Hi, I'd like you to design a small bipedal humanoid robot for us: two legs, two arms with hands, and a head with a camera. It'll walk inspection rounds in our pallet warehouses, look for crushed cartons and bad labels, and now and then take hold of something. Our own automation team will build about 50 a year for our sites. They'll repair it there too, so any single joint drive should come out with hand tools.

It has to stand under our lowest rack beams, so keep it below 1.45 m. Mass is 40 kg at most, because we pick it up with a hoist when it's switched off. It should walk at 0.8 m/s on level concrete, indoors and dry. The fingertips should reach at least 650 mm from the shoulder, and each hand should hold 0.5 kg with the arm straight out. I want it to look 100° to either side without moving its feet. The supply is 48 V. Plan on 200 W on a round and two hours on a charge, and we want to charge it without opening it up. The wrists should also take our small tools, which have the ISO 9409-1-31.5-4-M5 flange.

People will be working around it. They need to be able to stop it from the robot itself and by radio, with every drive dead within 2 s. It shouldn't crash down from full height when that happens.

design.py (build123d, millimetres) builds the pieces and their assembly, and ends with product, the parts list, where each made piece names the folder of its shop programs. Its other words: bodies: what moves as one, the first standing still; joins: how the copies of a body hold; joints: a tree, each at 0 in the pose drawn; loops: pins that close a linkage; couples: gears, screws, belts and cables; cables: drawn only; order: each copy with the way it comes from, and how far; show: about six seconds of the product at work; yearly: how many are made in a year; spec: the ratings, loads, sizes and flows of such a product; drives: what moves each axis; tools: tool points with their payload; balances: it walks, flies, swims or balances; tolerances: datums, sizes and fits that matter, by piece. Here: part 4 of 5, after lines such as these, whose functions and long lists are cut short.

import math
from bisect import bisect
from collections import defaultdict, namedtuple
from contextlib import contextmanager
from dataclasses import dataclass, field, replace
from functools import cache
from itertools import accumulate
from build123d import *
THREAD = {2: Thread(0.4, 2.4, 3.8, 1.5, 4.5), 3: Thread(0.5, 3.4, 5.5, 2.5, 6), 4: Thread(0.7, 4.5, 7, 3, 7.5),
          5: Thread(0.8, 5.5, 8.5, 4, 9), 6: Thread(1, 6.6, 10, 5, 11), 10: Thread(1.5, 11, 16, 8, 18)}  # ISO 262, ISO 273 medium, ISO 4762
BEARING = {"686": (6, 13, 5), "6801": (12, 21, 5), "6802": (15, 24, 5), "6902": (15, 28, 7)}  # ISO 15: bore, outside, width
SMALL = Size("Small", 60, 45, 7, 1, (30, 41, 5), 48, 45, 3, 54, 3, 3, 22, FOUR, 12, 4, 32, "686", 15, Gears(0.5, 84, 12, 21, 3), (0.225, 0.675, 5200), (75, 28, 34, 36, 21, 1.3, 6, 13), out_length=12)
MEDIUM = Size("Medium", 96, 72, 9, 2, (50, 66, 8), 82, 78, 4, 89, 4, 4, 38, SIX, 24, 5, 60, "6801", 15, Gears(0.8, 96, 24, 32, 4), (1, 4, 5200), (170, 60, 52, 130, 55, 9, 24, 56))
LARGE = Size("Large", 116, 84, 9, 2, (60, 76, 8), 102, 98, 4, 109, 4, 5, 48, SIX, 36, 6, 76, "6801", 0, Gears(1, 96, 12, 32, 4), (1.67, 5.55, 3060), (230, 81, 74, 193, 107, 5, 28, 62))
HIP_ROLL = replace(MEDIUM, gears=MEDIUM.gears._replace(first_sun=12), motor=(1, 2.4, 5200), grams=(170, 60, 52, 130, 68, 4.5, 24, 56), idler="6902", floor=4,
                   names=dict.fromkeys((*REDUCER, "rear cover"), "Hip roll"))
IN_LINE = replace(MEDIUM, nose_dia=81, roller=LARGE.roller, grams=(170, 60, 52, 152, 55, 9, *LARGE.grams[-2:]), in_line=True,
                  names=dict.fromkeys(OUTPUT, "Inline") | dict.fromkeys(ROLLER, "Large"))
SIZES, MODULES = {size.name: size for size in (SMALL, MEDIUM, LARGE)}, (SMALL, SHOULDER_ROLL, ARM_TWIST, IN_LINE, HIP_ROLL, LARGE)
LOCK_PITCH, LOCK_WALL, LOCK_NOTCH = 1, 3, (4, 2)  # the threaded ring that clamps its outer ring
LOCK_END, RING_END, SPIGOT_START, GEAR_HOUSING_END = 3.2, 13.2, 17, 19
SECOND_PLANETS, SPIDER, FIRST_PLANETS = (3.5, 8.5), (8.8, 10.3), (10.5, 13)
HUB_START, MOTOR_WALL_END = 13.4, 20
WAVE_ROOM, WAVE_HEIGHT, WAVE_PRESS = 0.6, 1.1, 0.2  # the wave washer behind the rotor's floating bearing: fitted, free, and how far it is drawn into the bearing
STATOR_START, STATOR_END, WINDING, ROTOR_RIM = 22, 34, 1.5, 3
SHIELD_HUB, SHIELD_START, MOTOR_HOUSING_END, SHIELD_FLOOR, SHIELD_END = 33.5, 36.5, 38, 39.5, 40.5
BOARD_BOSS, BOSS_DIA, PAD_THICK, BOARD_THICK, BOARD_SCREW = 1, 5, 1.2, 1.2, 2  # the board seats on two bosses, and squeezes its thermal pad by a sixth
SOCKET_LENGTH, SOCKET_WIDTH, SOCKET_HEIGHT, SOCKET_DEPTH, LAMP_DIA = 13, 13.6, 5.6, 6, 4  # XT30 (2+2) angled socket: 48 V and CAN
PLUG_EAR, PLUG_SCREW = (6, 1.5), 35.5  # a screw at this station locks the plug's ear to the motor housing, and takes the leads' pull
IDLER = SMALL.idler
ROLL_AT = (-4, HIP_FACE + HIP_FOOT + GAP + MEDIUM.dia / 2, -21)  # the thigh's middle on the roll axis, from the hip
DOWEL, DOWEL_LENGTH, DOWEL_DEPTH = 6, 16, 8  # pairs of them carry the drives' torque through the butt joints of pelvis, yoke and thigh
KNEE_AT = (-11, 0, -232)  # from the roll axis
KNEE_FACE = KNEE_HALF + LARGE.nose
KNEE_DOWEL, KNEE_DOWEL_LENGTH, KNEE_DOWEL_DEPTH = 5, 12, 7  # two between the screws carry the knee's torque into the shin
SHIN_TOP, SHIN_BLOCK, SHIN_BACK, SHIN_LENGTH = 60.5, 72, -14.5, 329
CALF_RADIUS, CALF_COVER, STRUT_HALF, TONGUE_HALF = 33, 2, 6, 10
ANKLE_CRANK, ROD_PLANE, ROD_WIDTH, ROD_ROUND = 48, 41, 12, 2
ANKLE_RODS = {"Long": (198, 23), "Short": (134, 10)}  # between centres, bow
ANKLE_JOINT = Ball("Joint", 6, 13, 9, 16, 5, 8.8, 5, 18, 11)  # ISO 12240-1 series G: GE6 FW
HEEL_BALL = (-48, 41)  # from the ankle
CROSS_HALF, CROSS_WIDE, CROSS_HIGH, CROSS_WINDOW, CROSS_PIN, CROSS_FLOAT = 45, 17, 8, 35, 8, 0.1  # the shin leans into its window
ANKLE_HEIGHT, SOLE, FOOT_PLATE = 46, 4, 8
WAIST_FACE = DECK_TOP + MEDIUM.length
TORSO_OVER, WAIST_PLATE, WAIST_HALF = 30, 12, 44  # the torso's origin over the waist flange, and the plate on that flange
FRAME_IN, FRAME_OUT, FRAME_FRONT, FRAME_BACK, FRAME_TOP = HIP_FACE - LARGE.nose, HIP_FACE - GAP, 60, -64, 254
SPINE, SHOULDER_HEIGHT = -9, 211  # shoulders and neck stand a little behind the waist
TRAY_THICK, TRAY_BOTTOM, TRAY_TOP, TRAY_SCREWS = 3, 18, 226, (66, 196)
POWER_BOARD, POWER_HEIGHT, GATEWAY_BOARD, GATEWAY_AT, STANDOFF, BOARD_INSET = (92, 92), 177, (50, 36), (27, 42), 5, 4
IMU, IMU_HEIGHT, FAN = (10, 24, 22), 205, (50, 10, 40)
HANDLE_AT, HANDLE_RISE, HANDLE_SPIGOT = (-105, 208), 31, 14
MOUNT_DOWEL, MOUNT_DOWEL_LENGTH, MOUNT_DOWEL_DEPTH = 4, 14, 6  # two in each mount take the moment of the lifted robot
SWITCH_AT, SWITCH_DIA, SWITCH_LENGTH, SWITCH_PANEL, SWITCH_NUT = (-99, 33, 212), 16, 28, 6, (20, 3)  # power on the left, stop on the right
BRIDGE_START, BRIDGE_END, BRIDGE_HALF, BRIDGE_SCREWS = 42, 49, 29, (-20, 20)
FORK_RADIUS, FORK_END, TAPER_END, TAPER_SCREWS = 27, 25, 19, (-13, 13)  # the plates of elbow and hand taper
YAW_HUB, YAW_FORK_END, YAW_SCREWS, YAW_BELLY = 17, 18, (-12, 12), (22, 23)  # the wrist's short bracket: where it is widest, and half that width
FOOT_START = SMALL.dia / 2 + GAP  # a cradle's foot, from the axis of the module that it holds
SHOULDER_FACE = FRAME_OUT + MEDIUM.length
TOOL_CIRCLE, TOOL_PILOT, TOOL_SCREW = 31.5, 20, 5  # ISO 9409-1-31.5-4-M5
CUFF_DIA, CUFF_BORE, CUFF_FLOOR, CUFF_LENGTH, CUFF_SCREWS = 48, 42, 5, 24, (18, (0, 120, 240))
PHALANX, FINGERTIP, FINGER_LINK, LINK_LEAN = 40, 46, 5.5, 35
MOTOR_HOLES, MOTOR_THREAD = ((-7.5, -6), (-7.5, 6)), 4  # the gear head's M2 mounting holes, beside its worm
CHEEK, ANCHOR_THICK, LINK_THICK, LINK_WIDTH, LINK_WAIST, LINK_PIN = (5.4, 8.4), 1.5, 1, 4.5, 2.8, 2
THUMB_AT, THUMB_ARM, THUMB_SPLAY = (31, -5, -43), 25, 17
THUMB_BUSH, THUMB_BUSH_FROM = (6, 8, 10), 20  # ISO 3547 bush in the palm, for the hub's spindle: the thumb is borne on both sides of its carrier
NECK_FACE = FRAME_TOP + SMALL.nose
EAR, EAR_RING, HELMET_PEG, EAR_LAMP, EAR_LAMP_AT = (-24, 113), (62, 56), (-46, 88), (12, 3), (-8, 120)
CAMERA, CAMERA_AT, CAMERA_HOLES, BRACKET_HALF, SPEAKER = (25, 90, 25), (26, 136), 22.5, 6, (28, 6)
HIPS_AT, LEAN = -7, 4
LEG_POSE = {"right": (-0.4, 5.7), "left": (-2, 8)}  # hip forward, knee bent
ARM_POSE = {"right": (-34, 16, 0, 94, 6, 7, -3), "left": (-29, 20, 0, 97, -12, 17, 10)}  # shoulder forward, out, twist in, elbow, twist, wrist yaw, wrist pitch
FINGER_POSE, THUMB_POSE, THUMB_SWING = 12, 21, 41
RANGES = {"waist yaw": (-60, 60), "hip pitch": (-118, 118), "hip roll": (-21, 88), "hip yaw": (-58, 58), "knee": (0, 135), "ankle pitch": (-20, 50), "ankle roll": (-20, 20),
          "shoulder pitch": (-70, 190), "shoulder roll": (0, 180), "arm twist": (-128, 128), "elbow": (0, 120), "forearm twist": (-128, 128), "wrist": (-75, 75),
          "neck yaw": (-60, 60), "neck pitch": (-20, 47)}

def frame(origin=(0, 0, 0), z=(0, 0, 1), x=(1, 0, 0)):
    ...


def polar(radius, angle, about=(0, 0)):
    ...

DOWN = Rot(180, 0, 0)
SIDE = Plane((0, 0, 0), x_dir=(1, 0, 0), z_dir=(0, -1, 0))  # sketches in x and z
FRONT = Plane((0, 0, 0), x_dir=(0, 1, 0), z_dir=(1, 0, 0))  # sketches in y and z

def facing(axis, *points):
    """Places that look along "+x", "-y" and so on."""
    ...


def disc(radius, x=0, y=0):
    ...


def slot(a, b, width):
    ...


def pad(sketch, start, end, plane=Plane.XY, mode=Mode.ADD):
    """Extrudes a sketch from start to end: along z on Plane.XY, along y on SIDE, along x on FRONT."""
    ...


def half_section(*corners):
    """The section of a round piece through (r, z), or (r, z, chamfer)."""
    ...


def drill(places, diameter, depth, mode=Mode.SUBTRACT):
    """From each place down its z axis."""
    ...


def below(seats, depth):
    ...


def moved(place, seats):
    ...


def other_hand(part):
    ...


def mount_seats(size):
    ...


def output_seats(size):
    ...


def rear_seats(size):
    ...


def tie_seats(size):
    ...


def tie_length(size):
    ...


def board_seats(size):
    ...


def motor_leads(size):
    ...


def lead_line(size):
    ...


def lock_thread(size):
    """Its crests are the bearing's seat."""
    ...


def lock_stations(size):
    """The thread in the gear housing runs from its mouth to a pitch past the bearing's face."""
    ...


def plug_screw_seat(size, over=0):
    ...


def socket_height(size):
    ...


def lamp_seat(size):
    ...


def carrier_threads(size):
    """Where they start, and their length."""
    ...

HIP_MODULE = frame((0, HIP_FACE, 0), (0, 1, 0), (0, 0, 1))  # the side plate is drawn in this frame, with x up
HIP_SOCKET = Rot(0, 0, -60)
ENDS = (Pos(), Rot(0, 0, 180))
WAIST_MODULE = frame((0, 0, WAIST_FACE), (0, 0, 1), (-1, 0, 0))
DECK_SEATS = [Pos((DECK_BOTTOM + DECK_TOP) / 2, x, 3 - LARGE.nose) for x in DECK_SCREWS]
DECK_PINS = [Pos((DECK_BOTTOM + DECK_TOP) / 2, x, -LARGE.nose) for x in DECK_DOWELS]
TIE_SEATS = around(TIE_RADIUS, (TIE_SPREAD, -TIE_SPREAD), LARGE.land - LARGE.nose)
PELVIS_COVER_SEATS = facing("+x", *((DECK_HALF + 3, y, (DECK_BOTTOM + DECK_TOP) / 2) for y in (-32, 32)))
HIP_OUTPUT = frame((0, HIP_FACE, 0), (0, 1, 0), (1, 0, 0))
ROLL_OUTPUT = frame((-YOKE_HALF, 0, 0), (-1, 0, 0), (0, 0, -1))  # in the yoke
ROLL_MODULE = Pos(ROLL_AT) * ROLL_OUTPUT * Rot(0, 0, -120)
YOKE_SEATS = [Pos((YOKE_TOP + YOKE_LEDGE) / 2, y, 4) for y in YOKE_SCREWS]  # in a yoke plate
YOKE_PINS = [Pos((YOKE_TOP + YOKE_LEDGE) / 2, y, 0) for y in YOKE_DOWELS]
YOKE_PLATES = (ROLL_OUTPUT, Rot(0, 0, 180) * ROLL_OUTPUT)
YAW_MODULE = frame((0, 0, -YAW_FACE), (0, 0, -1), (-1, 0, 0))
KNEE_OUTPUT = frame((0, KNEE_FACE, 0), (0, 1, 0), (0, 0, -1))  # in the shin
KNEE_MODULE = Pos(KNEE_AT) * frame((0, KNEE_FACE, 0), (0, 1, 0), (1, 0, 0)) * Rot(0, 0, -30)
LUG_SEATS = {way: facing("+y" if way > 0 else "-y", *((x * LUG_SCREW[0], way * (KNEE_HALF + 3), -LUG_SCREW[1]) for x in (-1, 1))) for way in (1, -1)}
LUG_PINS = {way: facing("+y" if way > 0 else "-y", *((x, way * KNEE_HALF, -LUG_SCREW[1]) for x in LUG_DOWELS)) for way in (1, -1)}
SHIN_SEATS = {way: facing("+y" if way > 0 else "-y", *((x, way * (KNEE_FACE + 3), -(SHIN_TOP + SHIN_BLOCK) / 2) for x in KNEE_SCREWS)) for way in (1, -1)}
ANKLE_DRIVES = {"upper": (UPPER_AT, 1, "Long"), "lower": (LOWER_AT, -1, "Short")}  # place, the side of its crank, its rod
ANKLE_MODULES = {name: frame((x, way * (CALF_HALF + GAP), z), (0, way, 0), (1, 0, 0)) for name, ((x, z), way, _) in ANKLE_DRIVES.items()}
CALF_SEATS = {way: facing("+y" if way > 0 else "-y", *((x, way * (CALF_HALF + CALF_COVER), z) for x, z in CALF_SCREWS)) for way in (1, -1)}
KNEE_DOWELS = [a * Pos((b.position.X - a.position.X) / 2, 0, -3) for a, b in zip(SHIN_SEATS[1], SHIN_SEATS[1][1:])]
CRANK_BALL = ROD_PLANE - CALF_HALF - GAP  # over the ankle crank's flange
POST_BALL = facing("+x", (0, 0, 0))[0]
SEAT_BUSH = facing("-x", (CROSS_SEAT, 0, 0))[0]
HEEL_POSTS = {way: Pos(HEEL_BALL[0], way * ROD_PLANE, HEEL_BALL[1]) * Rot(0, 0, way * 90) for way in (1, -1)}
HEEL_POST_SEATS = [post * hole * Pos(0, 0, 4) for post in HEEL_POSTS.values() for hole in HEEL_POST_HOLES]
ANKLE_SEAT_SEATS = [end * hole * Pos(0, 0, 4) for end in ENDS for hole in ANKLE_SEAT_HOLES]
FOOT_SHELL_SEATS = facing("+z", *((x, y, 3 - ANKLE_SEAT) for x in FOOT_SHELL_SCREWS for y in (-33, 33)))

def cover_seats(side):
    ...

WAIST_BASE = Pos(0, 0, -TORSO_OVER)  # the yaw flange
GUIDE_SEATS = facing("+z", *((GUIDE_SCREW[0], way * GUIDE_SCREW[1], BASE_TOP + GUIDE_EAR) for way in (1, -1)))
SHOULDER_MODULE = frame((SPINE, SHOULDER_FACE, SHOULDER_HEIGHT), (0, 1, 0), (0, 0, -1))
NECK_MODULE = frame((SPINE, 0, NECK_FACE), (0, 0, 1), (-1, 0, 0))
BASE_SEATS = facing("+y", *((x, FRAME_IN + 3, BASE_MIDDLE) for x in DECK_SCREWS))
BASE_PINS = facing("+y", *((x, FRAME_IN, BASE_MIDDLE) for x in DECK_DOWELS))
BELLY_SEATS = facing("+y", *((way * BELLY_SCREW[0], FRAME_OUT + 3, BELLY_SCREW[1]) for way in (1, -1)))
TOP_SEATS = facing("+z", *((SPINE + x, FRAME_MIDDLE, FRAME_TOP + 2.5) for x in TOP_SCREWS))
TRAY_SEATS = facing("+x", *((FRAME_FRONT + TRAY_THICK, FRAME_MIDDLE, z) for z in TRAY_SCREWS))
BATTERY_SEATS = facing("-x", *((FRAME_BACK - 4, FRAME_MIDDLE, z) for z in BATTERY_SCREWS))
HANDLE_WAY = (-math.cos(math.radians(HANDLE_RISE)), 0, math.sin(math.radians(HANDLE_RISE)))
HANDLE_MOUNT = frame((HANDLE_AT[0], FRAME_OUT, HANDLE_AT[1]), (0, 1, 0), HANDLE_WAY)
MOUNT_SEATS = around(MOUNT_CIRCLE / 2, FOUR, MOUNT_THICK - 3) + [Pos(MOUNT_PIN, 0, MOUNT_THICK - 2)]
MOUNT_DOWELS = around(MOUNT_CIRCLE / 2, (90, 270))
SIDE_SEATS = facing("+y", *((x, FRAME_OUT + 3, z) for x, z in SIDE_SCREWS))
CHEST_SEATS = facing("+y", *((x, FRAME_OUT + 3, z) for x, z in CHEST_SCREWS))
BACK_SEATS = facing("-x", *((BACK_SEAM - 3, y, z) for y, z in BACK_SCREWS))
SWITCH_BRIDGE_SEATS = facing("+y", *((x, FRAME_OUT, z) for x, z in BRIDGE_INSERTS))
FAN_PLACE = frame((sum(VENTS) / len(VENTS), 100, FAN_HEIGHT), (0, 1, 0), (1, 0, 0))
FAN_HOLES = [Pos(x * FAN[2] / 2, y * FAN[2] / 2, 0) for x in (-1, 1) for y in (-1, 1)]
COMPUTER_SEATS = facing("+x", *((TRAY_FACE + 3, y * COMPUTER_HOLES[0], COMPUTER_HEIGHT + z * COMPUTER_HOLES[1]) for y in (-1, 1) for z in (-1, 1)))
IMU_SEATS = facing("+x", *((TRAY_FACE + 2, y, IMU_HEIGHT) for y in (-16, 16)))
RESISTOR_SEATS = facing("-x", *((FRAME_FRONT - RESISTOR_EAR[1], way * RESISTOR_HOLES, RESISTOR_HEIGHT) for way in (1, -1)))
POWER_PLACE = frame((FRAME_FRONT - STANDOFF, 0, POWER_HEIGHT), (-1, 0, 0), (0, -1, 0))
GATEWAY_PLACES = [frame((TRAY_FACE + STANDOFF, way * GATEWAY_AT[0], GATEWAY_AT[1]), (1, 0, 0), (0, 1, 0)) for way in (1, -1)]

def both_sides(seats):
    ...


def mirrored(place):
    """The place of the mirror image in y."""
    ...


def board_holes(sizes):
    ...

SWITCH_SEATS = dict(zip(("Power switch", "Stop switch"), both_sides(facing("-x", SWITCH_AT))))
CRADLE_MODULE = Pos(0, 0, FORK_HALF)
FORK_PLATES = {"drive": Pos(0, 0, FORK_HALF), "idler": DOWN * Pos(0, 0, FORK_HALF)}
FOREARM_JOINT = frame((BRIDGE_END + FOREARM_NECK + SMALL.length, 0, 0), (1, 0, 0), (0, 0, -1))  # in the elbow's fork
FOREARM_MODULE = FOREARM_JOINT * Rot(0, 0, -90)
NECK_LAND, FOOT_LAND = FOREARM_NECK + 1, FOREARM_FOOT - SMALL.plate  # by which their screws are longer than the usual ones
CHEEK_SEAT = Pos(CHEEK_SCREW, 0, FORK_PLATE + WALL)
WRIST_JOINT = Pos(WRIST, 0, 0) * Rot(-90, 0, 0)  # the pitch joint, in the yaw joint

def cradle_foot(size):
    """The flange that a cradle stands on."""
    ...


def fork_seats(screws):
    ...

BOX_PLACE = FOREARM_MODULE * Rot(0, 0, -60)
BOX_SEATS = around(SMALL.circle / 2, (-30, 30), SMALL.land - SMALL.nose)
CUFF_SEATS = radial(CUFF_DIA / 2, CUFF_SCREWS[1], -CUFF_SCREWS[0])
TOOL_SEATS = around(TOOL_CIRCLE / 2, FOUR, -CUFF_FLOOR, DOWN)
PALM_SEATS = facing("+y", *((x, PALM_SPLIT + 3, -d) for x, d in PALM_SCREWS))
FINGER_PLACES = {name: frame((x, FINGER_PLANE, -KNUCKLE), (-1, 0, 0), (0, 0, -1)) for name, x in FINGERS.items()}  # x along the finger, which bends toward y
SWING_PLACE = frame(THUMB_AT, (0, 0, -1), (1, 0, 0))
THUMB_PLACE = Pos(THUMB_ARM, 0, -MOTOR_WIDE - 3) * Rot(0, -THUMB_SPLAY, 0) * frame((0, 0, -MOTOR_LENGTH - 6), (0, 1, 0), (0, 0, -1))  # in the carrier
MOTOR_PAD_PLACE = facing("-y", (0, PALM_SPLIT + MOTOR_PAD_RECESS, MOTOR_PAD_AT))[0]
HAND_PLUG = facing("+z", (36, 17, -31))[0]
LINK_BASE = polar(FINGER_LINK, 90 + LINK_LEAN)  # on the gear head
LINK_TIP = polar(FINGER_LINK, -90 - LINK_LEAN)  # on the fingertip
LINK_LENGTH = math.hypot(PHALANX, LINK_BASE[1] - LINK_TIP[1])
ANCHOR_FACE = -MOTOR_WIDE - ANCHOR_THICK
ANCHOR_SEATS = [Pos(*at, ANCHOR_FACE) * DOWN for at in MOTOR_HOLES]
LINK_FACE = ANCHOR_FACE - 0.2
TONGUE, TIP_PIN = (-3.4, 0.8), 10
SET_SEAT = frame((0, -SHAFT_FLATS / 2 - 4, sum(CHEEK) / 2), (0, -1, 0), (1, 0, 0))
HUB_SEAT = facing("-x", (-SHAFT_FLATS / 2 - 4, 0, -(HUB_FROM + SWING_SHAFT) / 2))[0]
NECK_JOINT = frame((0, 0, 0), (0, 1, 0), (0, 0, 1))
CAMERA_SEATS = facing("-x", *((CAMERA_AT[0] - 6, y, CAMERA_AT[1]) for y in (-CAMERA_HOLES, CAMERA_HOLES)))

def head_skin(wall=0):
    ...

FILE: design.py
def ear_blank(grow):
    with BuildPart() as blank:
        pad(disc(EAR_RING[0] / 2 + grow, *EAR) - disc(EAR_RING[1] / 2 - grow, *EAR), 0, 80, SIDE)
        add(head_skin(1.2), mode=Mode.SUBTRACT)
    return blank.part


def make_ear_light(side):
    """The diffuser of the status light."""
    with BuildPart() as ring:
        add(ear_blank(0))
        add(head_skin(), mode=Mode.INTERSECT)
    return ring.part if side == "left" else other_hand(ring.part)


def make_ear_lamp():
    with BuildPart() as lamp:
        revolve(half_section((0, 0), (EAR_LAMP[0] / 2, 0), (EAR_LAMP[0] / 2, 1), (2.5, 1), (2.5, EAR_LAMP[1], 0.8), (0, EAR_LAMP[1])), Axis.Z)
    return lamp.part


def make_camera():
    deep, wide, high = CAMERA
    with BuildPart() as camera:
        pad(slot(((high - wide) / 2, CAMERA_AT[1]), ((wide - high) / 2, CAMERA_AT[1]), high), CAMERA_AT[0], CAMERA_AT[0] + deep, FRONT)
        drill(facing("+x", *((CAMERA_AT[0] + deep, y, CAMERA_AT[1]) for y in (-32, -17, 12, 32))), 9, 1)
        drill(below(CAMERA_SEATS, 6), 3, 5)
    return camera.part


def make_speaker():
    with BuildPart() as speaker:
        r = SPEAKER[0] / 2
        revolve(half_section((0, 0), (r, 0), (r, SPEAKER[1]), (r - 2, SPEAKER[1]), (4, SPEAKER[1] - 2), (0, SPEAKER[1] - 1)), Axis.Z)
    return speaker.part


# ================================================================ the robot, put together in the order of assembly
BLACK, SILVER, ORANGE, WHITE = "#34353a anodised aluminium", "aluminium", "#f08a3c anodised aluminium", "#eceef2 paint"
DARK, GREY, SLATE, PEWTER = "#3d3e44 plastic", "#77787f paint", "#55565c plastic", "#63646b anodised aluminium"
AL6061, AL7075, MODULE_BLACK = "aluminium 6061-T6", "aluminium 7075-T6", "#26272b anodised aluminium"
pieces, places, bodies, steps = {}, defaultdict(list), defaultdict(list), [[]]
joints, joins, couples, loops, drives, tools, cables, links, sockets = [], [], [], [], [], [], [], {}, {}


def made(names, material, finish, **more):
    for name in names:
        pieces[name] = {"folder": name.lower().replace(" ", "_"), "material": material, "finish": finish, **more}


def bought(name, sold_as, **more):
    pieces[name] = {"bought": sold_as, **more}


def handed(*names):
    return [f"{side} {name}" for name in names for side in ("Left", "Right")]


def tapped(seats, size, depth):
    return [{"male": False, "d": size, "pitch": THREAD[size].pitch, "from": rounded(a.position), "to": rounded(b.position)} for a, b in zip(seats, below(seats, depth))]


def rounded(vector, digits=4):
    return [round(v, digits) + 0.0 for v in vector]


for n, size in SIZES.items():
    stator, rotor = size.grams[:2]
    made([f"{n} motor housing", f"{n} end shield"], AL6061, MODULE_BLACK)
    made([f"{n} driver board"], "FR4", "green plastic")
    made([f"{n} thermal pad"], "silicone", "#8fb6d6 plastic")
    motor = f"frameless brushless motor {size.bore} x {STATOR_END - STATOR_START} 48 V with thermistor"
    bought(f"{n} stator", motor, finish="copper", material="electrical steel", grams=stator)
    bought(f"{n} rotor", motor, finish="steel", material=AL6061, grams=rotor)  # its hub; the grams include the rim
for size in MODULES:
    (_, _, ring_gear, carrier, stage, sun, inner, outer), (seats, depth), (mouth, end) = size.grams, carrier_threads(size), lock_stations(size)
    thread = {"d": lock_thread(size), "pitch": LOCK_PITCH}
    made([size.piece("gear housing")], AL6061, MODULE_BLACK, threads=[{"male": False, **thread, "from": [0, 0, mouth], "to": [0, 0, end]}])
    made([size.piece("lock ring")], AL7075, SILVER, threads=[{"male": True, **thread, "from": [0, 0, 0], "to": [0, 0, -LOCK_END]}])
    made([size.piece("output flange")], AL7075, PEWTER)
    made([size.piece("rear cover")], AL6061, MODULE_BLACK)
    for ring, grams in (("inner", inner), ("outer", outer)):
        bought(size.piece(f"output bearing {ring}"), "sealed crossed roller bearing {} x {} x {}".format(*size.roller), finish="steel", material="steel", grams=grams)
    reducer = f"two-stage planetary reducer set {size.bore} mm {size.ratio}:1" + ", long hub" * size.front_lock
    for part, grams in (("ring gear", ring_gear), ("first stage", stage), ("sun gear", sun)):
        bought(size.piece(part), reducer, finish="steel", material="steel", grams=grams)
    bought(size.piece("planet carrier"), reducer, finish="steel", material=AL7075, grams=carrier, threads=tapped(seats, size.out_screw, depth))
for size, strip, magnet, washer, grommet in ((SMALL, 0.12, 0.6, 0.1, 0.1), (LARGE, 0.2, 1.5, 0.2, 0.2)):
    n = size.name
    made([f"{n} rotor shaft"], AL7075, SILVER)
    bought(f"{n} rotor encoder", f"four-pole ring magnet N45 for a rotor encoder, {n.lower()}", finish="nickel", material="steel", grams=magnet)
    bought(f"{n} wave washer", f"wave spring washer for a bearing of {BEARING[size.bearing][1]} mm, three waves, strip {strip}, free height {WAVE_HEIGHT}",
           finish="steel", material="spring steel", grams=washer, flexible=True)
    bought(f"{n} grommet", "oval silicone grommet for a slot of {:g} x {:g}".format(*motor_leads(size).slot), finish="black rubber", material="silicone", grams=grommet)
for name in BEARING:
    for ring in ("inner", "outer"):
        bought(f"Bearing {name} {ring}", f"BEARING {name}")
bought("Output encoder pin", "absolute encoder pin 2 x 40, non-magnetic, with a diametral magnet N45 4 x 2", finish="nickel", material="stainless steel 316", grams=1.1)
bought("Module socket", "keyed socket XT30 (2+2), 48 V 15 A, 30 A peak, and CAN", finish="black plastic", material="PA6", grams=2)
bought("Module plug", "keyed T-plug XT30 (2+2), 48 V 15 A, 30 A peak, and CAN, moulded on the harness", finish="black plastic", material="PA6", grams=1.5)
bought("Fused plug", "keyed T-plug XT30 (2+2), 48 V and CAN, with a 3 A fuse for its thin lead, moulded on the harness", finish="black plastic", material="PA6", grams=1.7)
bought("Knee plug", "keyed T-plug XT30 (2+2), 48 V and CAN, with a 10 A fuse for the ankles' lead, moulded on the harness", finish="black plastic", material="PA6", grams=1.7)
bought("Status lamp", "press-fit light pipe 4 mm, green", finish="#39e07a plastic", material="PC", grams=0.1)
for part, grams in (("ball", 5.5), ("race", 2.8)):
    bought(f"Joint {part}", f"spherical plain bearing GE{ANKLE_JOINT.bore} FW", finish="steel", material="steel", grams=grams)
bought("Insert", "INSERT M3x4")
bought("Standoff", f"hexagon spacer M3 x {STANDOFF}, male and female", finish="brass", material="brass", grams=1,
       threads=[{"male": True, "d": 3, "pitch": 0.5, "from": [0, 0, 0], "to": [0, 0, -TRAY_THICK]}, *tapped([Pos(0, 0, STANDOFF)], 3, STANDOFF - 0.5)])
bought("Battery", "lithium battery pack 48 V 9 Ah 432 Wh, 13S2P, with protection circuit, thermistor and gauge, XT60 sockets for load and charger", finish="#22252b plastic", material="PC-ABS V0", grams=2300)
bought("Computer", "x86 embedded computer 12 V 35 W with heat sink, blower and Wi-Fi radio", finish="#4a4d55 paint", material="aluminium", grams=395)
bought("Brake resistor", "flat aluminium-clad braking resistor 2 ohm 100 W, 1 kJ a pulse, with a thermostat that opens at 100 C and four wires", finish="aluminium", material="aluminium", grams=70)
bought("Inertial unit", "inertial measurement unit sensor 5 V, USB", finish="#c8562d paint", material="aluminium", grams=15)
bought("Fan", "fan 50 x 10 12 V 1 W", finish="black plastic", material="PBT-GF30", grams=18)
for name, sold_as, finish, grams in (("Power switch", "latching push button switch M16 x 1, normally open, 60 V 1 A", "#8a8c92 plastic", 14),
                                     ("Stop switch", "emergency stop switch M16 x 1 to IEC 60947-5-5, mushroom head, two contacts normally closed, 60 V 1 A", "#c8201a plastic", 22)):
    bought(name, sold_as, finish=finish, material="PA6", grams=grams, threads=[{"male": True, "d": SWITCH_DIA, "pitch": 1, "from": [0, 0, 0], "to": [0, 0, -12]}])
bought("Switch nut", "knurled panel nut M16 x 1", finish="black plastic", material="PA6", grams=0.4, threads=[{"male": False, "d": SWITCH_DIA, "pitch": 1, "from": [0, 0, 0], "to": [0, 0, -SWITCH_NUT[1]]}])
bought("Depth camera", "stereo depth camera 90 x 25 x 25, USB 5 V 3 W", finish="black plastic", material="aluminium", grams=72, threads=tapped(below(CAMERA_SEATS, 6), 3, 5))
bought("Speaker", "USB speaker and microphone unit 28 mm, 5 V 2 W, with a switched output for lamps", finish="black plastic", material="ABS", grams=12)
bought("Ear lamp", "LED module 12 mm, orange, 5 V 0.3 W, with resistor", finish="white plastic", material="FR4", grams=0.4)
bought("Hand controller", "six-channel DC motor controller, 48 V in, 12 V 1 A out, CAN", finish="green plastic", material="FR4", grams=14)
bought("Hand plug", "keyed circular connector M8, 4 poles, 60 V 4 A", finish="brass", material="brass", grams=8)
for name, shaft, grams in (("Finger motor", "short", 1.2), ("Swing motor", "long", 1.6)):
    bought(name, motor := f"micro worm gear motor 12 V 2 W 600:1 with encoder, {shaft} shaft", finish="#4a4b50 paint", material="steel", grams=22,
           threads=tapped(below(ANCHOR_SEATS, ANCHOR_THICK), 2, MOTOR_THREAD))
    bought(f"{name} shaft", motor, finish="steel", material="steel", grams=grams)
bought("Motor pad", "self-adhesive polyurethane foam pad 66 x 16 x 1.5", finish="black rubber", material="foam", grams=0.4)
bought("Thumb bush", "plain bush ISO 3547 {} x {} x {}, steel with PTFE lining".format(*THUMB_BUSH), finish="steel", material="steel", grams=1.6)
bought("Bush", "flanged plain bush ISO 3547 8 x 10 x 7.5, steel with PTFE lining", finish="steel", material="steel", grams=2.3)
made(["Pelvis plate", "Pelvis deck", "Yoke drive plate", "Yoke idler plate", "Yoke base", "Thigh block", "Ankle crank", "Heel post", "Cross", "Ankle seat", "Handle",
      "Foot plate", "Waist base", *handed("hip cradle", "knee ring", "knee back", "knee drive plate", "knee idler plate", "shin")], AL7075, BLACK)
made(["Long ankle rod", "Short ankle rod"], AL7075, ORANGE)
made(["Pelvis spacer", "Top plate", "Shoulder cradle", "Small cradle", "Elbow cradle", "Wrist cradle", "Fork drive plate", "Fork idler plate", "Tapered drive plate", "Tapered idler plate",
      "Wrist idler plate", "Shoulder bridge", "Elbow bridge", "Tool flange", "Forearm bracket", "Phalanx", "Head bracket", *handed("torso plate", "arm tube")], AL6061, BLACK)
made(["Neck drive plate", "Neck idler plate", "Wrist drive plate"], AL6061, PEWTER)
made(["Handle mount"], AL6061, WHITE)
made(["Hand cuff"], AL6061, SILVER)
made(["Electronics tray"], "aluminium 5052-H32", SILVER)
made(["Finger link", "Link anchor"], "stainless steel 304", "stainless steel")
made(["Ball spacer"], "stainless steel 303", "stainless steel")
made(["Link pin", "Anchor pin", "Thumb hub"], "brass C360", "brass")
made(["Sole"], "rubber", "black rubber")
made(["Pelvis cover", "Rear pelvis cover", "Chest shell", "Back shell", *handed("side shell")], "PA12", WHITE)
made(handed("helmet half"), "PA12", GREY)
made(["Finger shell", "Fingertip", *handed("foot shell", "foot cover", "hand back", "elbow cheek")], "PA12", SLATE)
made(["Wrist cheek", "Cable box", "Thumb carrier", "Lead guide", "Switch bridge", *handed("palm", "upper calf cover", "lower calf cover", "belly pan", "elbow shell", "lead duct")], "PA12", DARK)
made(["Visor"], "resin", "#14161b plastic")  # clear resin, polished and coated with a tinted lacquer; the camera is calibrated through it
made(handed("ear light"), "resin", "#f08a5c plastic")
made(["Power board", "Gateway board"], "FR4", "green plastic")
SCREW_STANDARD = {"Cap": "ISO4762 M", "Button": "ISO7380 M", "Countersunk": "ISO10642 M", "Set": "ISO4026 M", "Tapping": "TAPPING "}


class Link:
    """A body, and its frame in the pelvis as if it were on the left."""

    def __init__(self, name, place=Pos(), side="left"):
        self.name, self.place, self.side = name, place, side
        bodies[name], links[name] = bodies[name], self

    def on(self, side):
        """The same body, for a piece on its other side."""
        twin = Link(self.name, self.place, side)
        links[self.name] = self
        return twin

    def at(self, local):
        return STANCE * (self.place * local if self.side == "left" else mirrored(self.place * local))

    def point(self, point, local=Pos()):
        return rounded(self.at(local * Pos(point)).position)

    def way(self, way, local=Pos()):
        return rounded((self.at(local * Pos(way)).position - self.at(local).position).normalized(), 6)

    def own(self, piece):
        return f"{self.side.title()} {piece}"

    def pair(self, piece):
        """The outer and the inner of two halves."""
        return handed(piece)[::1 if self.side == "left" else -1]

    def hinge(self, joint, body, pivot, angle=0, limits=None, **more):
        """A joint about the z axis of pivot; the new body's frame is the pivot's, turned by the angle of the pose."""
        axis = self.way((0, 0, 1 if self.side == "left" else -1), pivot)
        joints.append({"name": joint, "type": "hinge", "on": self.name, "moves": body, "at": self.point((0, 0, 0), pivot), "axis": axis, **more})
        if limits:
            joints[-1]["range"] = [round(end - angle, 1) for end in limits]
        return Link(body, self.place * pivot * Rot(0, 0, angle), self.side)

    def turn(self, joint, body, at, axis, angle=0, limits=None, **more):
        """A hinge whose body keeps the directions of this one's frame."""
        upright = frame((0, 0, 0), axis, (0, 0, 1) if axis[0] else (1, 0, 0))
        link = self.hinge(joint, body, Pos(at) * upright, angle, limits, **more)
        link.place *= upright.inverse()
        return link

    def within(self, other):
        """This frame, seen from another link's."""
        return other.place.inverse() * self.place


def latest(piece):
    return f"{piece}-{len(places[piece])}"


def copy(piece, link, local=Pos()):
    places[piece].append(link.at(local))
    bodies[link.name].append(latest(piece))
    return latest(piece)


def step(copies, way=None, travel=30):
    steps[-1].append({"put": copies, "from": way, "travel": travel} if way else {"put": copies})


def put(piece, link, local=Pos(), way=None, travel=30):
    """One copy, which comes from that way in its own frame."""
    step([name := copy(piece, link, local)], way and link.way(way, local), travel)
    return name


@contextmanager
def aside(name, way, travel):
    """What is put inside is built as a group, and then brought in."""
    steps.append([])
    yield
    group = steps.pop()
    steps[-1].append({"group": name, "steps": group})
    step(["@" + name], way, travel)


def screws(link, seats, size, length, kind="Cap", locked=True):
    """Screws that go in the same way are one step."""
    piece = f"Tapping screw {size}x{length}" if kind == "Tapping" else f"{kind} screw M{size}x{length}" + ", thread lock" * locked
    bought(piece, f"{SCREW_STANDARD[kind]}{size}x{length}", finish="blackened steel")
    ways = defaultdict(list)
    for seat in seats:
        ways[tuple(link.way((0, 0, 1), seat))].append(copy(piece, link, seat))
    for way, copies in ways.items():
        step(copies, list(way), length + 2)


def pin(link, local, diameter, length, way, *holes, hardened=None):
    """hardened: its standard."""
    piece = f"Pin {diameter}x{length}"
    if hardened:
        bought(piece, f"hardened and ground dowel pin {hardened} {diameter} x {length}", finish="steel", material="bearing steel 100Cr6", grams=round(0.0061 * diameter**2 * length, 1))
    else:
        bought(piece, f"ISO2338 {diameter}x{length}")
    name = put(piece, link, local, way, length + 2)
    joins.extend([name, hole, "press"] for hole in holes)
    return name


def dowels(link, faces, holder):
    """Each has a thread to pull it by."""
    for place in below(faces, DOWEL_DEPTH):
        pin(link, place, DOWEL, DOWEL_LENGTH, (0, 0, 1), holder, hardened="ISO 8735")


def bearing(name, housing, shaft, local, seat=None):
    """It goes in from its own +z, with retaining compound if its seat is named; gives the inner ring."""
    outer, inner = copy(f"Bearing {name} outer", housing, local), copy(f"Bearing {name} inner", shaft, housing.within(shaft) * local)
    step([outer, inner], housing.way((0, 0, 1), local), 8)
    if seat:
        joins.append([outer, seat, "glue"])
    return inner


def plug_in(joint):
    """Where a branch goes on in a thinner lead, to a hand or to the ankles, the plug has a fuse for it."""
    link, place, lock = sockets[joint]
    put({"wrist pitch": "Fused plug", "knee": "Knee plug"}.get(joint.partition(" ")[2], "Module plug"), link, place, (1, 0, 0), SOCKET_DEPTH + 1)
    screws(link, [lock], BOARD_SCREW, 5)


def module(size, joint, fixed, seat, moving, flange):
    """A module on the bench: seat is its place in the fixed link, flange the place of its output in the moving one."""
    n, stack, rear, leads = size.name, seat * Pos(0, 0, size.back), fixed.way((0, 0, -1), seat), motor_leads(size)
    shared, width = "Small" if size.small else "Large", BEARING[size.bearing][2]
    motor = stack * Pos(0, 0, -SIZES[n].back)  # where the pieces that it shares with its size lie
    driven = next(j for j in joints if j["name"] == joint)
    axis = driven["axis"] if driven["on"] == fixed.name else rounded(-Vector(driven["axis"]), 6)  # a module may turn about its own flange
    for part, station in (("first stage", SPIDER[0]), ("rotor", STATOR_START)):
        joints.append({"type": "hinge", "on": fixed.name, "axis": axis, "name": f"{joint} {part}", "moves": f"{joint} {part}", "at": fixed.point((0, 0, -station), stack)})
    spider, spinner = Link(f"{joint} first stage", fixed.place, fixed.side), Link(f"{joint} rotor", fixed.place, fixed.side)
    gear_housing = put(size.piece("gear housing"), fixed, seat)
    outer, inner = copy(size.piece("output bearing outer"), fixed, stack), copy(size.piece("output bearing inner"), moving, flange * Pos(0, 0, size.back))
    lock_face = stack * Pos(0, 0, size.roller[2]) * DOWN if size.front_lock else stack
    step([outer, inner], fixed.way((0, 0, -1), lock_face))
    joins.append([put(size.piece("lock ring"), fixed, lock_face, (0, 0, -1), 22), gear_housing, "glue"])  # medium-strength thread lock
    ring, carrier = copy(size.piece("ring gear"), fixed, seat), copy(size.piece("planet carrier"), moving, flange)
    stage, sun = copy(size.piece("first stage"), spider, seat), copy(size.piece("sun gear"), spinner, seat)
    step([ring, carrier, stage, sun], rear, 40)
    output = put(size.piece("output flange"), moving, flange, (0, 0, 1), 14)
    motor_housing = put(f"{n} motor housing", fixed, motor, (0, 0, -1), 10)
    put(f"{shared} wave washer", fixed, stack * Pos(0, 0, width + WAVE_ROOM - MOTOR_WALL_END) * DOWN, (0, 0, 1), 8)
    front = bearing(size.bearing, fixed, spinner, stack * Pos(0, 0, width - MOTOR_WALL_END) * DOWN)
    shaft = put(f"{shared} rotor shaft", spinner, stack, (0, 0, -1), 28)
    stator, rotor = copy(f"{n} stator", fixed, motor), copy(f"{n} rotor", spinner, motor)
    step([stator, rotor], rear, 22)
    with aside(f"{joint} shield", rear, 10):
        shield = put(f"{n} end shield", fixed, motor)
        back = bearing(size.bearing, fixed, spinner, stack * Pos(0, 0, -SHIELD_HUB - width), shield)
        joins.append([put(f"{shared} grommet", fixed, stack * Pos(lead_line(size), 0, -SHIELD_START), (0, 0, 1), 5), shield, "press"])
    magnet = put(f"{shared} rotor encoder", spinner, stack, (0, 0, -1), 5)
    sensor = put("Output encoder pin", moving, flange * Pos(0, 0, size.back), (0, 0, -1), 42)
    put(f"{n} thermal pad", fixed, stack * Pos(0, 0, -SHIELD_FLOOR) * DOWN, (0, 0, 1), 5)
    board = put(f"{n} driver board", fixed, stack * Pos(0, 0, -SHIELD_FLOOR - BOARD_BOSS) * DOWN, (0, 0, 1), 5)
    sockets[joint] = (fixed, seat * Pos(size.dia / 2, 0, socket_height(size)), seat * plug_screw_seat(size, PLUG_EAR[1]))
    socket = put("Module socket", *sockets[joint][:2], (0, 0, -1), 5)
    for y in (*leads.phases, *leads.thermistor):
        ends = [places[f"{n} driver board"][-1] * Pos(lead_line(size), y, z) for z in (STATOR_END + WINDING - SHIELD_FLOOR - BOARD_BOSS, 0)]
        cables.append({"d": leads.dia if y in leads.phases else 0.8, "finish": "copper", "through": [[fixed.name, rounded(end.position), rear] for end in ends]})
    screws(fixed, moved(seat, board_seats(size)), BOARD_SCREW, 5)
    cover = put(size.piece("rear cover"), fixed, motor, (0, 0, -1), 12)
    screws(fixed, moved(seat, tie_seats(size)), size.screw, tie_length(size))
    if size.small:
        joins.append([put("Status lamp", fixed, seat * lamp_seat(size), (0, 0, 1), 9), cover, "press"])
    bonded = {gear_housing: (outer, ring), carrier: (inner, sensor), output: (inner,), motor_housing: (stator,), shaft: (front, back, rotor, sun, magnet)}  # retaining compound
    joins.extend([*([held, holder, "glue"] for holder in bonded for held in bonded[holder]), [socket, board, "solder"]])
    for follows, drive, teeth, between in ((spider.name, joint, size.gears.second_sun, [stage, carrier]), (spinner.name, spider.name, size.gears.first_sun, [sun, stage])):
        couples.append({"follows": follows, "drive": drive, "ratio": 1 + size.gears.ring / teeth, "between": between, "unit": True})
    drives.append({"joint": joint, "by": [stator, rotor], "rated": size.rated, "peak": size.peak, "speed": size.speed, "brake": False})
    return cover


def mount(size, joint, fixed, seat, moving, flange, travel=0, plugged=False):
    """The module goes nose first into its bracket; plugged: with its lead on, where the bracket hides the socket."""
    with aside(f"{joint} module", fixed.way((0, 0, -1), seat), travel or size.nose + size.dowel_height + 1):
        cover = module(size, joint, fixed, seat, moving, flange)
        if plugged:
            plug_in(joint)
    screws(fixed, moved(seat, mount_seats(size)), size.screw, 8 if size.small else 12)
    if not plugged:
        plug_in(joint)
    return cover


def mount_by_rear(size, joint, fixed, seat, moving, flange, travel=0, spacer=0):
    with aside(f"{joint} module", fixed.way((0, 0, 1), seat), travel or size.stub_length + 4):
        module(size, joint, fixed, seat, moving, flange)
    screws(fixed, below(moved(seat, rear_seats(size)), -spacer), size.screw, spacer + 9 if spacer else 8 if size.small else 12)
    plug_in(joint)


def bolt_to_flange(size, link, flange, spacer=0):
    screws(link, moved(flange * Pos(0, 0, spacer), output_seats(size)), size.out_screw, size.out_length + spacer)


def idler_plate(piece, link, local, face, fixed, journal, idler=IDLER):
    """A fork's second plate slides onto the journal with its bearing; face is the plate's inner face, with z toward the module."""
    with aside(f"{link.name} idler", link.way((0, 0, -1), face), 8):
        inner = bearing(idler, link, fixed, face * Pos(0, 0, -BEARING[idler][2]), put(piece, link, local))
    joins.append([inner, journal, "glue"])  # a medium-strength retaining compound, which a puller frees


def cross_joint(tongue, piece, at, ring, seated):
    """Two bushes in the tongue, the ring pinned to it, and a bushed seat on each roll pin."""
    for axis, way in (("+y", 1), ("-y", -1)):
        joins.append([put("Bush", tongue, facing(axis, (at[0], way * TONGUE_HALF, at[1]))[0], (0, 0, 1), 9), piece, "press"])
    cross = put("Cross", ring, Pos(), (0, 0, -1), 26)
    pin(ring, facing("+y", (0, -16, 0))[0], CROSS_PIN, 32, (0, 0, 1), cross, hardened="ISO 8734")
    for k, end in enumerate(ENDS):
        pin(ring, end * facing("+x", (CROSS_WINDOW, 0, 0))[0], CROSS_PIN, 18, (0, 0, 1), cross, hardened="ISO 8734")
        with aside(f"{ring.name} seat {k + 1}", seated.way((1, 0, 0), end), 10):
            seat = put("Ankle seat", seated, end)
            joins.append([put("Bush", seated, end * SEAT_BUSH, (0, 0, 1), 9), seat, "press"])


def meeting(a, first, b, second):
    """The headings from a, in degrees, of the two points that lie first from a and second from b; the one left of the line from a to b comes first."""
    span, heading = math.dist(a, b), math.degrees(math.atan2(b[1] - a[1], b[0] - a[0]))
    spread = math.degrees(math.acos((span**2 + first**2 - second**2) / (2 * span * first)))
    return heading + spread, heading - spread


def push_rod(name, piece, joint, crank, ball, far, far_ball, way):
    """A rod with a ball joint at each end, from a crank to the body that it tilts; the crank lies that way from it, along y."""
    start, end = (crank.place * ball).position, (far.place * far_ball).position
    across = Plane(crank.place * ball).z_dir
    across *= math.copysign(1, across.Y)
    rod = Link(name, frame(start, (end - start).cross(across), end - start), crank.side)
    joints.append({"name": name, "type": "ball", "on": crank.name, "moves": name, "at": rod.point((0, 0, 0)), "axis": rod.way((0, 1, 0)),
                   "range": {"tilt": [-20, 20], "lean": [-20, 20], "turn": [-90, 90]}})
    loops.append({"between": [name, far.name], "type": "ball", "at": far.point((0, 0, 0), far_ball), "axis": rod.way((0, 1, 0))})
    eye = put(piece, rod, Pos((end - start).length, 0, 0) * Rot(0, 0, 180) if (way > 0) == (crank.side == "left") else Pos())
    for link, local, x in ((crank, ball, 0), (far, far_ball, (end - start).length)):
        race = copy(f"{joint.name} race", rod, facing("+y", (x, 0, 0))[0])
        step([race, copy(f"{joint.name} ball", link, local)], rod.way((0, -way, 0)), 10)
        joins.append([race, eye, "press"])


def leg_drop(side):
    """How far the ankle lies under the hip."""
    hip, knee = LEG_POSE[side]
    thigh = Rot(0, -LEAN - hip, 0) * Pos(ROLL_AT) * Pos(KNEE_AT)
    return -(thigh * Rot(0, knee, 0) * Pos(0, 0, -SHIN_LENGTH)).position.Z


LIST = math.degrees(math.asin((leg_drop("left") - leg_drop("right")) / (2 * ROLL_AT[1])))
STANCE = Pos(HIPS_AT, 0, ANKLE_HEIGHT + (leg_drop("left") + leg_drop("right")) / 2) * Rot(LIST, 0, 0) * Rot(0, -LEAN, 0)
pelvis = Link("pelvis")
SIDES = ("left", "right")
FORWARD, OUTWARD, UPWARD = (1, 0, 0), (0, 1, 0), (0, 0, 1)
BACKWARD, INWARD, DOWNWARD = (-1, 0, 0), (0, -1, 0), (0, 0, -1)

def build_pelvis():
    torso = pelvis.turn("waist yaw", "torso", (0, 0, WAIST_FACE + TORSO_OVER), UPWARD, 0, RANGES["waist yaw"])
    deck = put("Pelvis deck", pelvis)
    dowels(pelvis, [end * HIP_MODULE * place for end in ENDS for place in DECK_PINS], deck)
    mount_by_rear(IN_LINE, "waist yaw", pelvis, WAIST_MODULE, torso, WAIST_BASE)
    hips = {}
    for side in SIDES:
        half = pelvis.on(side)
        hips[side] = half.turn(f"{side} hip pitch", f"{side} hip", (0, 0, 0), INWARD, LEG_POSE[side][0], RANGES["hip pitch"])
        if side == "right":
            for seat in TIE_SEATS:
                put("Pelvis spacer", pelvis, HIP_MODULE * seat * Pos(0, 0, -LARGE.land - FRAME_IN), DOWNWARD, 10)
            screws(pelvis, moved(HIP_MODULE, TIE_SEATS), 4, 12)
        with aside(f"{side} pelvis side", half.way(OUTWARD), 65):
            put("Pelvis plate", half, HIP_MODULE)
            mount(LARGE, f"{side} hip pitch", half, HIP_MODULE * HIP_SOCKET, hips[side], HIP_OUTPUT)
        screws(half, moved(HIP_MODULE, DECK_SEATS), 5, 12)
    screws(pelvis.on("right"), moved(HIP_MODULE, TIE_SEATS), 4, 12)
    for cover, end in zip(("Pelvis cover", "Rear pelvis cover"), ENDS):
        put(cover, pelvis, end, FORWARD, 70)
        screws(pelvis, moved(end, PELVIS_COVER_SEATS), 3, 8)
    return torso, hips


def build_shin(side, shin, knee_angle):
    """With its two drives, the cross, the foot, the rods and the knee's drive plate."""
    pitch = knee_angle - LEAN - LEG_POSE[side][0]
    ring = shin.turn(f"{side} ankle pitch", f"{side} ankle cross", (0, 0, -SHIN_LENGTH), INWARD, pitch, RANGES["ankle pitch"])
    foot = ring.turn(f"{side} ankle roll", f"{side} foot", (0, 0, 0), FORWARD, 0, RANGES["ankle roll"])
    frame_piece = put(shin.own("shin"), shin)
    cranks = {}
    for name, (at, way, rod) in ANKLE_DRIVES.items():
        heels = [polar(math.hypot(*HEEL_BALL), math.degrees(math.atan2(*HEEL_BALL[::-1])) + tilt, (0, -SHIN_LENGTH)) for tilt in (pitch, *RANGES["ankle pitch"])]
        angle, *ends = (meeting(at, ANKLE_CRANK, heel, ANKLE_RODS[rod][0])[0] for heel in heels)
        # A crank has its whole range only as the other follows it: the controller keeps the foot within its own ranges
        cranks[name] = shin.turn(f"{side} {name} ankle crank", f"{side} {name} crank", (at[0], 0, at[1]), INWARD, angle, sorted(ends))
        mount(SMALL, f"{side} {name} ankle crank", shin, ANKLE_MODULES[name], cranks[name], Pos(-at[0], 0, -at[1]) * ANKLE_MODULES[name], SMALL.length + 10)
    for name, (_, way, _) in ANKLE_DRIVES.items():
        put(shin.own(f"{name} calf cover"), shin, Pos(), (0, -way, 0), 5)
        screws(shin, CALF_SEATS[-way], 3, 6, "Button")
    cross_joint(shin, frame_piece, (0, -SHIN_LENGTH), ring, foot)
    with aside(f"{side} foot", foot.way(DOWNWARD), 70):
        plate = put("Foot plate", foot)
        for post in HEEL_POSTS.values():
            put("Heel post", foot, post, UPWARD, 10)
        screws(foot, HEEL_POST_SEATS, 4, 12)
        put(foot.own("foot shell"), foot, Pos(), UPWARD, 100)
        screws(foot, FOOT_SHELL_SEATS, 3, 8)
        put(foot.own("foot cover"), foot, Pos(), UPWARD, 70)
        screws(foot, cover_seats(side), 2.2, 6.5, "Tapping")
    screws(foot, ANKLE_SEAT_SEATS, 4, 12)
    joins.append([put("Sole", foot, Pos(), DOWNWARD, 10), plate, "glue"])
    for name, (at, way, rod) in ANKLE_DRIVES.items():
        crank, flange = cranks[name], Pos(-at[0], 0, -at[1]) * ANKLE_MODULES[name]
        ball, heel = flange * Pos(ANKLE_CRANK, 0, CRANK_BALL), HEEL_POSTS[way] * POST_BALL
        with aside(f"{side} {name} linkage", shin.way((0, way, 0)), 12):
            push_rod(f"{side} {rod.lower()} ankle rod", f"{rod} ankle rod", ANKLE_JOINT, crank, ball, foot, heel, way)
            put("Ankle crank", crank, flange, UPWARD, 20)
            screws(crank, [ball * DOWN * Pos(0, 0, ANKLE_JOINT.width / 2)], 6, 16, "Button")
        bolt_to_flange(SMALL, crank, flange)
        put("Ball spacer", foot, heel * Pos(0, 0, ANKLE_JOINT.width / 2), UPWARD, 5)
        screws(foot, [heel * Pos(0, 0, ANKLE_JOINT.width / 2 + ANKLE_JOINT.spacer)], 6, 25)
    for dowel in below(KNEE_DOWELS, KNEE_DOWEL_DEPTH):
        pin(shin, dowel, KNEE_DOWEL, KNEE_DOWEL_LENGTH, UPWARD, frame_piece, hardened="ISO 8734")
    put(shin.own("knee drive plate"), shin, Pos(), OUTWARD, 10)
    screws(shin, SHIN_SEATS[1], 5, 12)


def build_leg(side, hip):
    yoke = hip.turn(f"{side} hip roll", f"{side} hip yoke", ROLL_AT, FORWARD, -LIST if side == "left" else LIST, RANGES["hip roll"])
    thigh = yoke.turn(f"{side} hip yaw", f"{side} thigh", (0, 0, 0), UPWARD, 0, RANGES["hip yaw"])
    shin = thigh.turn(f"{side} knee", f"{side} shin", KNEE_AT, OUTWARD, LEG_POSE[side][1], RANGES["knee"])
    put(hip.own("hip cradle"), hip, Pos(), OUTWARD, 10)
    bolt_to_flange(LARGE, hip, HIP_OUTPUT)
    cover = mount(HIP_ROLL, f"{side} hip roll", hip, ROLL_MODULE, yoke, ROLL_OUTPUT)
    put("Yoke drive plate", yoke, ROLL_OUTPUT, UPWARD, 10)
    bolt_to_flange(MEDIUM, yoke, ROLL_OUTPUT)
    idler_plate("Yoke idler plate", yoke, YOKE_PLATES[1], YOKE_PLATES[1] * DOWN, hip, cover, HIP_ROLL.idler)
    with aside(f"{side} leg", yoke.way(DOWNWARD), 25):
        base = put("Yoke base", yoke)
        mount_by_rear(IN_LINE, f"{side} hip yaw", yoke, YAW_MODULE, thigh, YAW_MODULE)
        block = put("Thigh block", thigh, Pos(), DOWNWARD, 15)
        bolt_to_flange(MEDIUM, thigh, YAW_MODULE)
        with aside(f"{side} knee", thigh.way(DOWNWARD), 25):
            put(thigh.own("knee ring"), thigh)
            mount(LARGE, f"{side} knee", thigh, KNEE_MODULE, shin, KNEE_OUTPUT)
            back = put(thigh.own("knee back"), thigh, Pos(), INWARD, 10)
            screws(thigh, moved(KNEE_MODULE, rear_seats(LARGE)), 4, 12)
        dowels(thigh, LUG_PINS[1] + LUG_PINS[-1], block)
        screws(thigh, LUG_SEATS[1] + LUG_SEATS[-1], 6, 12)
        with aside(f"{side} lower leg", shin.way(OUTWARD), 25):
            build_shin(side, shin, LEG_POSE[side][1])
        bolt_to_flange(LARGE, shin, KNEE_OUTPUT)
        idler_plate(shin.own("knee idler plate"), shin, Pos(), facing("+y", (0, -KNEE_FACE, 0))[0], thigh, back)
        screws(shin, SHIN_SEATS[-1], 5, 12)
    dowels(yoke, [plate * place for plate in YOKE_PLATES for place in YOKE_PINS], base)
    screws(yoke, [plate * seat for plate in YOKE_PLATES for seat in YOKE_SEATS], 5, 12)


def board_on_standoffs(piece, link, place, sizes):
    step([copy("Standoff", link, place * hole * Pos(0, 0, -STANDOFF)) for hole in board_holes(sizes)], link.way(UPWARD, place), 6)
    put(piece, link, place, UPWARD, 5)
    screws(link, moved(place * Pos(0, 0, 1.6), board_holes(sizes)), 3, 5)


def build_torso(torso):
    with aside("waist base", torso.way(UPWARD), 10):
        base = put("Waist base", torso)
        dowels(torso, both_sides(BASE_PINS), base)
        put("Lead guide", torso, Pos(), UPWARD, 18)
        screws(torso, GUIDE_SEATS, 3, 8)
    bolt_to_flange(MEDIUM, torso, WAIST_BASE)
    shoulders, plates = {}, {}
    for side in SIDES:
        half = torso.on(side)
        shoulders[side] = half.turn(f"{side} shoulder pitch", f"{side} shoulder", (SPINE, SHOULDER_FACE, SHOULDER_HEIGHT), INWARD, ARM_POSE[side][0], RANGES["shoulder pitch"])
        with aside(f"{side} torso side", half.way(OUTWARD), 20):
            plates[side] = put(half.own("torso plate"), half)
            mount_by_rear(IN_LINE, f"{side} shoulder pitch", half, SHOULDER_MODULE, shoulders[side], SHOULDER_JOINT * cradle_foot(MEDIUM))
        screws(half, BASE_SEATS, 5, 12)
        put(half.own("belly pan"), half, Pos(), OUTWARD, 70)
        screws(half, BELLY_SEATS, 3, 8)
    neck = torso.turn("neck yaw", "neck", (SPINE, 0, NECK_FACE + SMALL.plate + FOOT_START), UPWARD, 0, RANGES["neck yaw"])
    with aside("top plate", torso.way(UPWARD), 70):
        put("Top plate", torso)
        mount(SMALL, "neck yaw", torso, NECK_MODULE, neck, NECK_JOINT * cradle_foot(SMALL))
    screws(torso, both_sides(TOP_SEATS), 4, 10)
    with aside("electronics", torso.way(FORWARD), 30):
        put("Electronics tray", torso)
        board_on_standoffs("Power board", torso, POWER_PLACE, POWER_BOARD)
        for place in GATEWAY_PLACES:
            board_on_standoffs("Gateway board", torso, place, GATEWAY_BOARD)
        put("Brake resistor", torso, Pos(), BACKWARD, 10)
        screws(torso, RESISTOR_SEATS, 3, 5)
        put("Computer", torso, Pos(), FORWARD, 10)
        screws(torso, COMPUTER_SEATS, 3, 6)
        put("Inertial unit", torso, Pos(), FORWARD, 10)
        screws(torso, IMU_SEATS, 3, 5)
    screws(torso, both_sides(TRAY_SEATS), 3, 8)
    put("Battery", torso, Pos(), BACKWARD, 70)
    screws(torso, both_sides(BATTERY_SEATS), 4, 12, locked=False)  # the battery is changed
    with aside("handle", torso.way(HANDLE_WAY), 50):
        handle = put("Handle", torso, frame((HANDLE_AT[0], 0, HANDLE_AT[1]), Vector(HANDLE_WAY).cross(Vector(OUTWARD)), HANDLE_WAY))
        for side in SIDES:
            joins.append([handle, put("Handle mount", torso.on(side), HANDLE_MOUNT, BACKWARD, 30), "glue"])
    for side in SIDES:
        for dowel in below(moved(HANDLE_MOUNT, MOUNT_DOWELS), MOUNT_DOWEL_LENGTH - MOUNT_DOWEL_DEPTH):
            pin(torso.on(side), dowel, MOUNT_DOWEL, MOUNT_DOWEL_LENGTH, DOWNWARD, plates[side], hardened="ISO 8735")  # with a thread to pull it by
    screws(torso, both_sides(moved(HANDLE_MOUNT, MOUNT_SEATS)), 3, 25)
    with aside("switches", torso.way(BACKWARD), 70):
        bridge = put("Switch bridge", torso)
        joins.extend([put("Insert", torso, seat, UPWARD, 6), bridge, "press"] for seat in both_sides(below(SWITCH_BRIDGE_SEATS, LARGE.plate)))
        for switch, seat in SWITCH_SEATS.items():
            put(switch, torso, seat, UPWARD, 30)
            put("Switch nut", torso, seat * Pos(0, 0, -SWITCH_PANEL), DOWNWARD, SWITCH_LENGTH)
    screws(torso, both_sides(SWITCH_BRIDGE_SEATS), 3, 12)
    return neck, shoulders


def close_torso(torso):
    for side in SIDES:
        half = torso.on(side)
        with aside(f"{side} side shell", half.way(OUTWARD), 130):
            shell = put(half.own("side shell"), half)
            joins.extend([put("Insert", half, seat, UPWARD, 6), shell, "press"] for seat in below(BACK_SEATS, 3))  # knurled, and set with heat
            put("Fan", half, FAN_PLACE, DOWNWARD, 10)
            screws(half, moved(FAN_PLACE * Pos(0, 0, -FAN[1]), [hole * DOWN for hole in FAN_HOLES]), 2.9, 16, "Tapping")
        screws(half, SIDE_SEATS, 3, 8)
    put("Chest shell", torso, Pos(), FORWARD, 70)
    screws(torso, both_sides(CHEST_SEATS), 3, 8)
    put("Back shell", torso, Pos(), BACKWARD, 60)
    screws(torso, both_sides(BACK_SEATS), 3, 6, locked=False)  # the battery's door


def fork_link(joint, body, parent, pivot, sense, angle, limits):
    """The new link's frame is the joint's."""
    link = parent.hinge(joint, body, pivot * (Pos() if sense > 0 else DOWN), angle, limits)
    link.place *= Pos() if sense > 0 else DOWN
    return link


def fork_plates(plates, link, parent, cover):
    put(f"{plates} drive plate", link, FORK_PLATES["drive"], UPWARD, 8)
    bolt_to_flange(SMALL, link, CRADLE_MODULE)
    idler_plate(f"{plates} idler plate", link, FORK_PLATES["idler"], FORK_PLATES["idler"] * DOWN, parent, cover)


def small_joint(joint, body, parent, pivot, sense, angle, limits, plates, socket, size=SMALL):
    """A small module in the parent's cradle, and the two plates of its fork."""
    link = fork_link(joint, body, parent, pivot, sense, angle, limits)
    fork_plates(plates, link, parent, mount(size, joint, parent, pivot * CRADLE_MODULE * Rot(0, 0, socket), link, CRADLE_MODULE))
    return link


def cheek(piece, link, plate):
    put(piece, link, plate, UPWARD, 32)
    screws(link, [plate * CHEEK_SEAT], 3, 8, "Countersunk")


def close_fork(link, spacing=BRIDGE_SCREWS):
    screws(link, [plate * seat for plate in FORK_PLATES.values() for seat in fork_seats(spacing)], 3, 8)


def build_digit(name, base, place, bend=72, pose=FINGER_POSE):
    """A gear motor turns the first phalanx, and a link curls the tip with it. Both hands use the same pieces."""
    unit = Link(base.name, Pos(), "left")
    links[base.name], unit.place = base, STANCE.inverse() * base.at(place if base.side == "left" else place * DOWN)
    phalanx = unit.hinge(name, f"{name} phalanx", Pos(), pose, (0, bend))
    knuckle = polar(PHALANX, pose)
    curl = meeting(knuckle, FINGER_LINK, LINK_BASE, LINK_LENGTH)[0]
    end = polar(FINGER_LINK, curl, knuckle)
    tip = phalanx.hinge(f"{name} tip", f"{name} tip", Pos(PHALANX, 0, 0), curl + 90 + LINK_LEAN - pose)
    link = unit.hinge(f"{name} link", f"{name} link", Pos(*LINK_BASE, LINK_FACE), math.degrees(math.atan2(end[1] - LINK_BASE[1], end[0] - LINK_BASE[0])))
    loops.append({"between": [link.name, tip.name], "at": link.point((LINK_LENGTH, 0, 0)), "axis": link.way(UPWARD)})
    motor, shaft = copy("Finger motor", unit), copy("Finger motor shaft", phalanx, Rot(0, 0, 90))
    step([motor, shaft])
    bone = put("Phalanx", phalanx, Pos(), UPWARD, 18)
    screws(phalanx, [SET_SEAT], 2, 4, "Set")
    joins.append([put("Finger shell", phalanx, Pos(), FORWARD, 38), bone, "glue"])
    fingertip = put("Fingertip", tip, Pos(), FORWARD, 15)
    joins.append([pin(tip, Pos(0, 0, ANCHOR_FACE), 3, TIP_PIN, UPWARD), fingertip, "glue"])
    anchor = put("Link anchor", unit, Pos(), DOWNWARD, 5)
    put("Finger link", link, Pos(), OUTWARD, 15)
    screws(unit, ANCHOR_SEATS, 2, 5)
    for piece, holder, at, hole, how in (("Anchor pin", unit, LINK_BASE, anchor, "press"), ("Link pin", tip, LINK_TIP, fingertip, "glue")):
        joins.append([put(piece, holder, Pos(*at, LINK_FACE - LINK_THICK - 0.1), DOWNWARD, 7), hole, how])
    drives.append({"joint": name, "by": [motor, shaft], "rated": 0.4, "peak": 0.9, "speed": 120, "brake": True})
    return motor


def build_hand(side, hand):
    cuff = put("Hand cuff", hand, Pos(), DOWNWARD, 10)
    pin(hand, Pos(TOOL_CIRCLE / 2, 0, -CUFF_FLOOR), TOOL_SCREW, 10, DOWNWARD, cuff)
    screws(hand, TOOL_SEATS, TOOL_SCREW, 12)
    with aside(f"{side} hand", hand.way(DOWNWARD), 20):
        palm = put(hand.own("palm"), hand)
        joins.append([put("Hand controller", hand, Pos(), OUTWARD, 20), palm, "glue"])
        carrier = hand.turn(f"{side} thumb swing", f"{side} thumb base", THUMB_AT, DOWNWARD, THUMB_SWING, (20, 110))
        with aside(f"{side} thumb", hand.way(OUTWARD), 60):
            motor, shaft = copy("Swing motor", hand, SWING_PLACE), copy("Swing motor shaft", carrier, DOWN)
            step([motor, shaft])
            with aside(f"{side} thumb carrier", carrier.way(DOWNWARD), 10):
                sleeve = put("Thumb carrier", carrier)
                joins.append([put("Thumb hub", carrier, Pos(), UPWARD, 26), sleeve, "glue"])
            screws(carrier, [HUB_SEAT], 2, 4, "Set")
            put("Thumb bush", hand, Pos(THUMB_AT), DOWNWARD, 12)
        with aside(f"{side} thumb digit", carrier.way(FORWARD, THUMB_PLACE), 42):
            joins.append([build_digit(f"{side} thumb", carrier, THUMB_PLACE, 62, THUMB_POSE), sleeve, "glue"])  # it closes on the palm
        drives.append({"joint": f"{side} thumb swing", "by": [motor, shaft], "rated": 0.4, "peak": 0.9, "speed": 120, "brake": True})  # by its worm
        for finger, place in FINGER_PLACES.items():
            with aside(f"{side} {finger} finger", hand.way(OUTWARD), 25):
                build_digit(f"{side} {finger} finger", hand, place)
        with aside(f"{side} hand back", hand.way(OUTWARD), 20):
            back = put(hand.own("hand back"), hand)
            joins.append([put("Motor pad", hand, MOTOR_PAD_PLACE, UPWARD, 5), back, "glue"])
        screws(hand, PALM_SEATS, 2.9, 9.5, "Tapping")
        joins.append([put("Hand plug", hand, HAND_PLUG, UPWARD, 9), back, "glue"])
    screws(hand, CUFF_SEATS, 2.9, 9.5, "Tapping")
    tools.append({"on": palm, "at": hand.point((0, -12, -110)), "payload_kg": 0.5})


SHOULDER_JOINT = frame((0, MEDIUM.plate + FOOT_START, 0), BACKWARD, OUTWARD)  # the roll joint, on the pitch flange


def build_forearm(side, elbow):
    *_, turn, yaw, pitch = ARM_POSE[side]
    put("Elbow bridge", elbow)
    forearm = elbow.hinge(f"{side} forearm twist", f"{side} forearm", FOREARM_JOINT, turn, RANGES["forearm twist"])
    mount_by_rear(SMALL, f"{side} forearm twist", elbow, FOREARM_MODULE, forearm, Pos(), spacer=NECK_LAND)
    put("Cable box", elbow, BOX_PLACE, UPWARD, 60)
    screws(elbow, moved(BOX_PLACE, BOX_SEATS), 3, 8)
    pivot = Pos(0, 0, FOOT_LAND) * cradle_foot(SMALL).inverse()
    put("Forearm bracket", forearm, pivot, FORWARD, 10)
    bolt_to_flange(SMALL, forearm, Pos(), FOOT_LAND)
    wrist = small_joint(f"{side} wrist yaw", f"{side} wrist", forearm, pivot, 1, yaw, RANGES["wrist"], "Wrist", -60)
    put("Wrist cradle", wrist, WRIST_JOINT, FORWARD, 20)
    close_fork(wrist, YAW_SCREWS)
    hand = small_joint(f"{side} wrist pitch", f"{side} hand", wrist, WRIST_JOINT, 1, pitch, RANGES["wrist"], "Tapered", 120)
    put("Tool flange", hand, Pos(), FORWARD, 15)
    close_fork(hand, TAPER_SCREWS)
    cheek("Wrist cheek", hand, FORK_PLATES["drive"])
    build_hand(side, Link(hand.name, hand.place * frame((BRIDGE_END, 0, 0), BACKWARD, DOWNWARD), side))
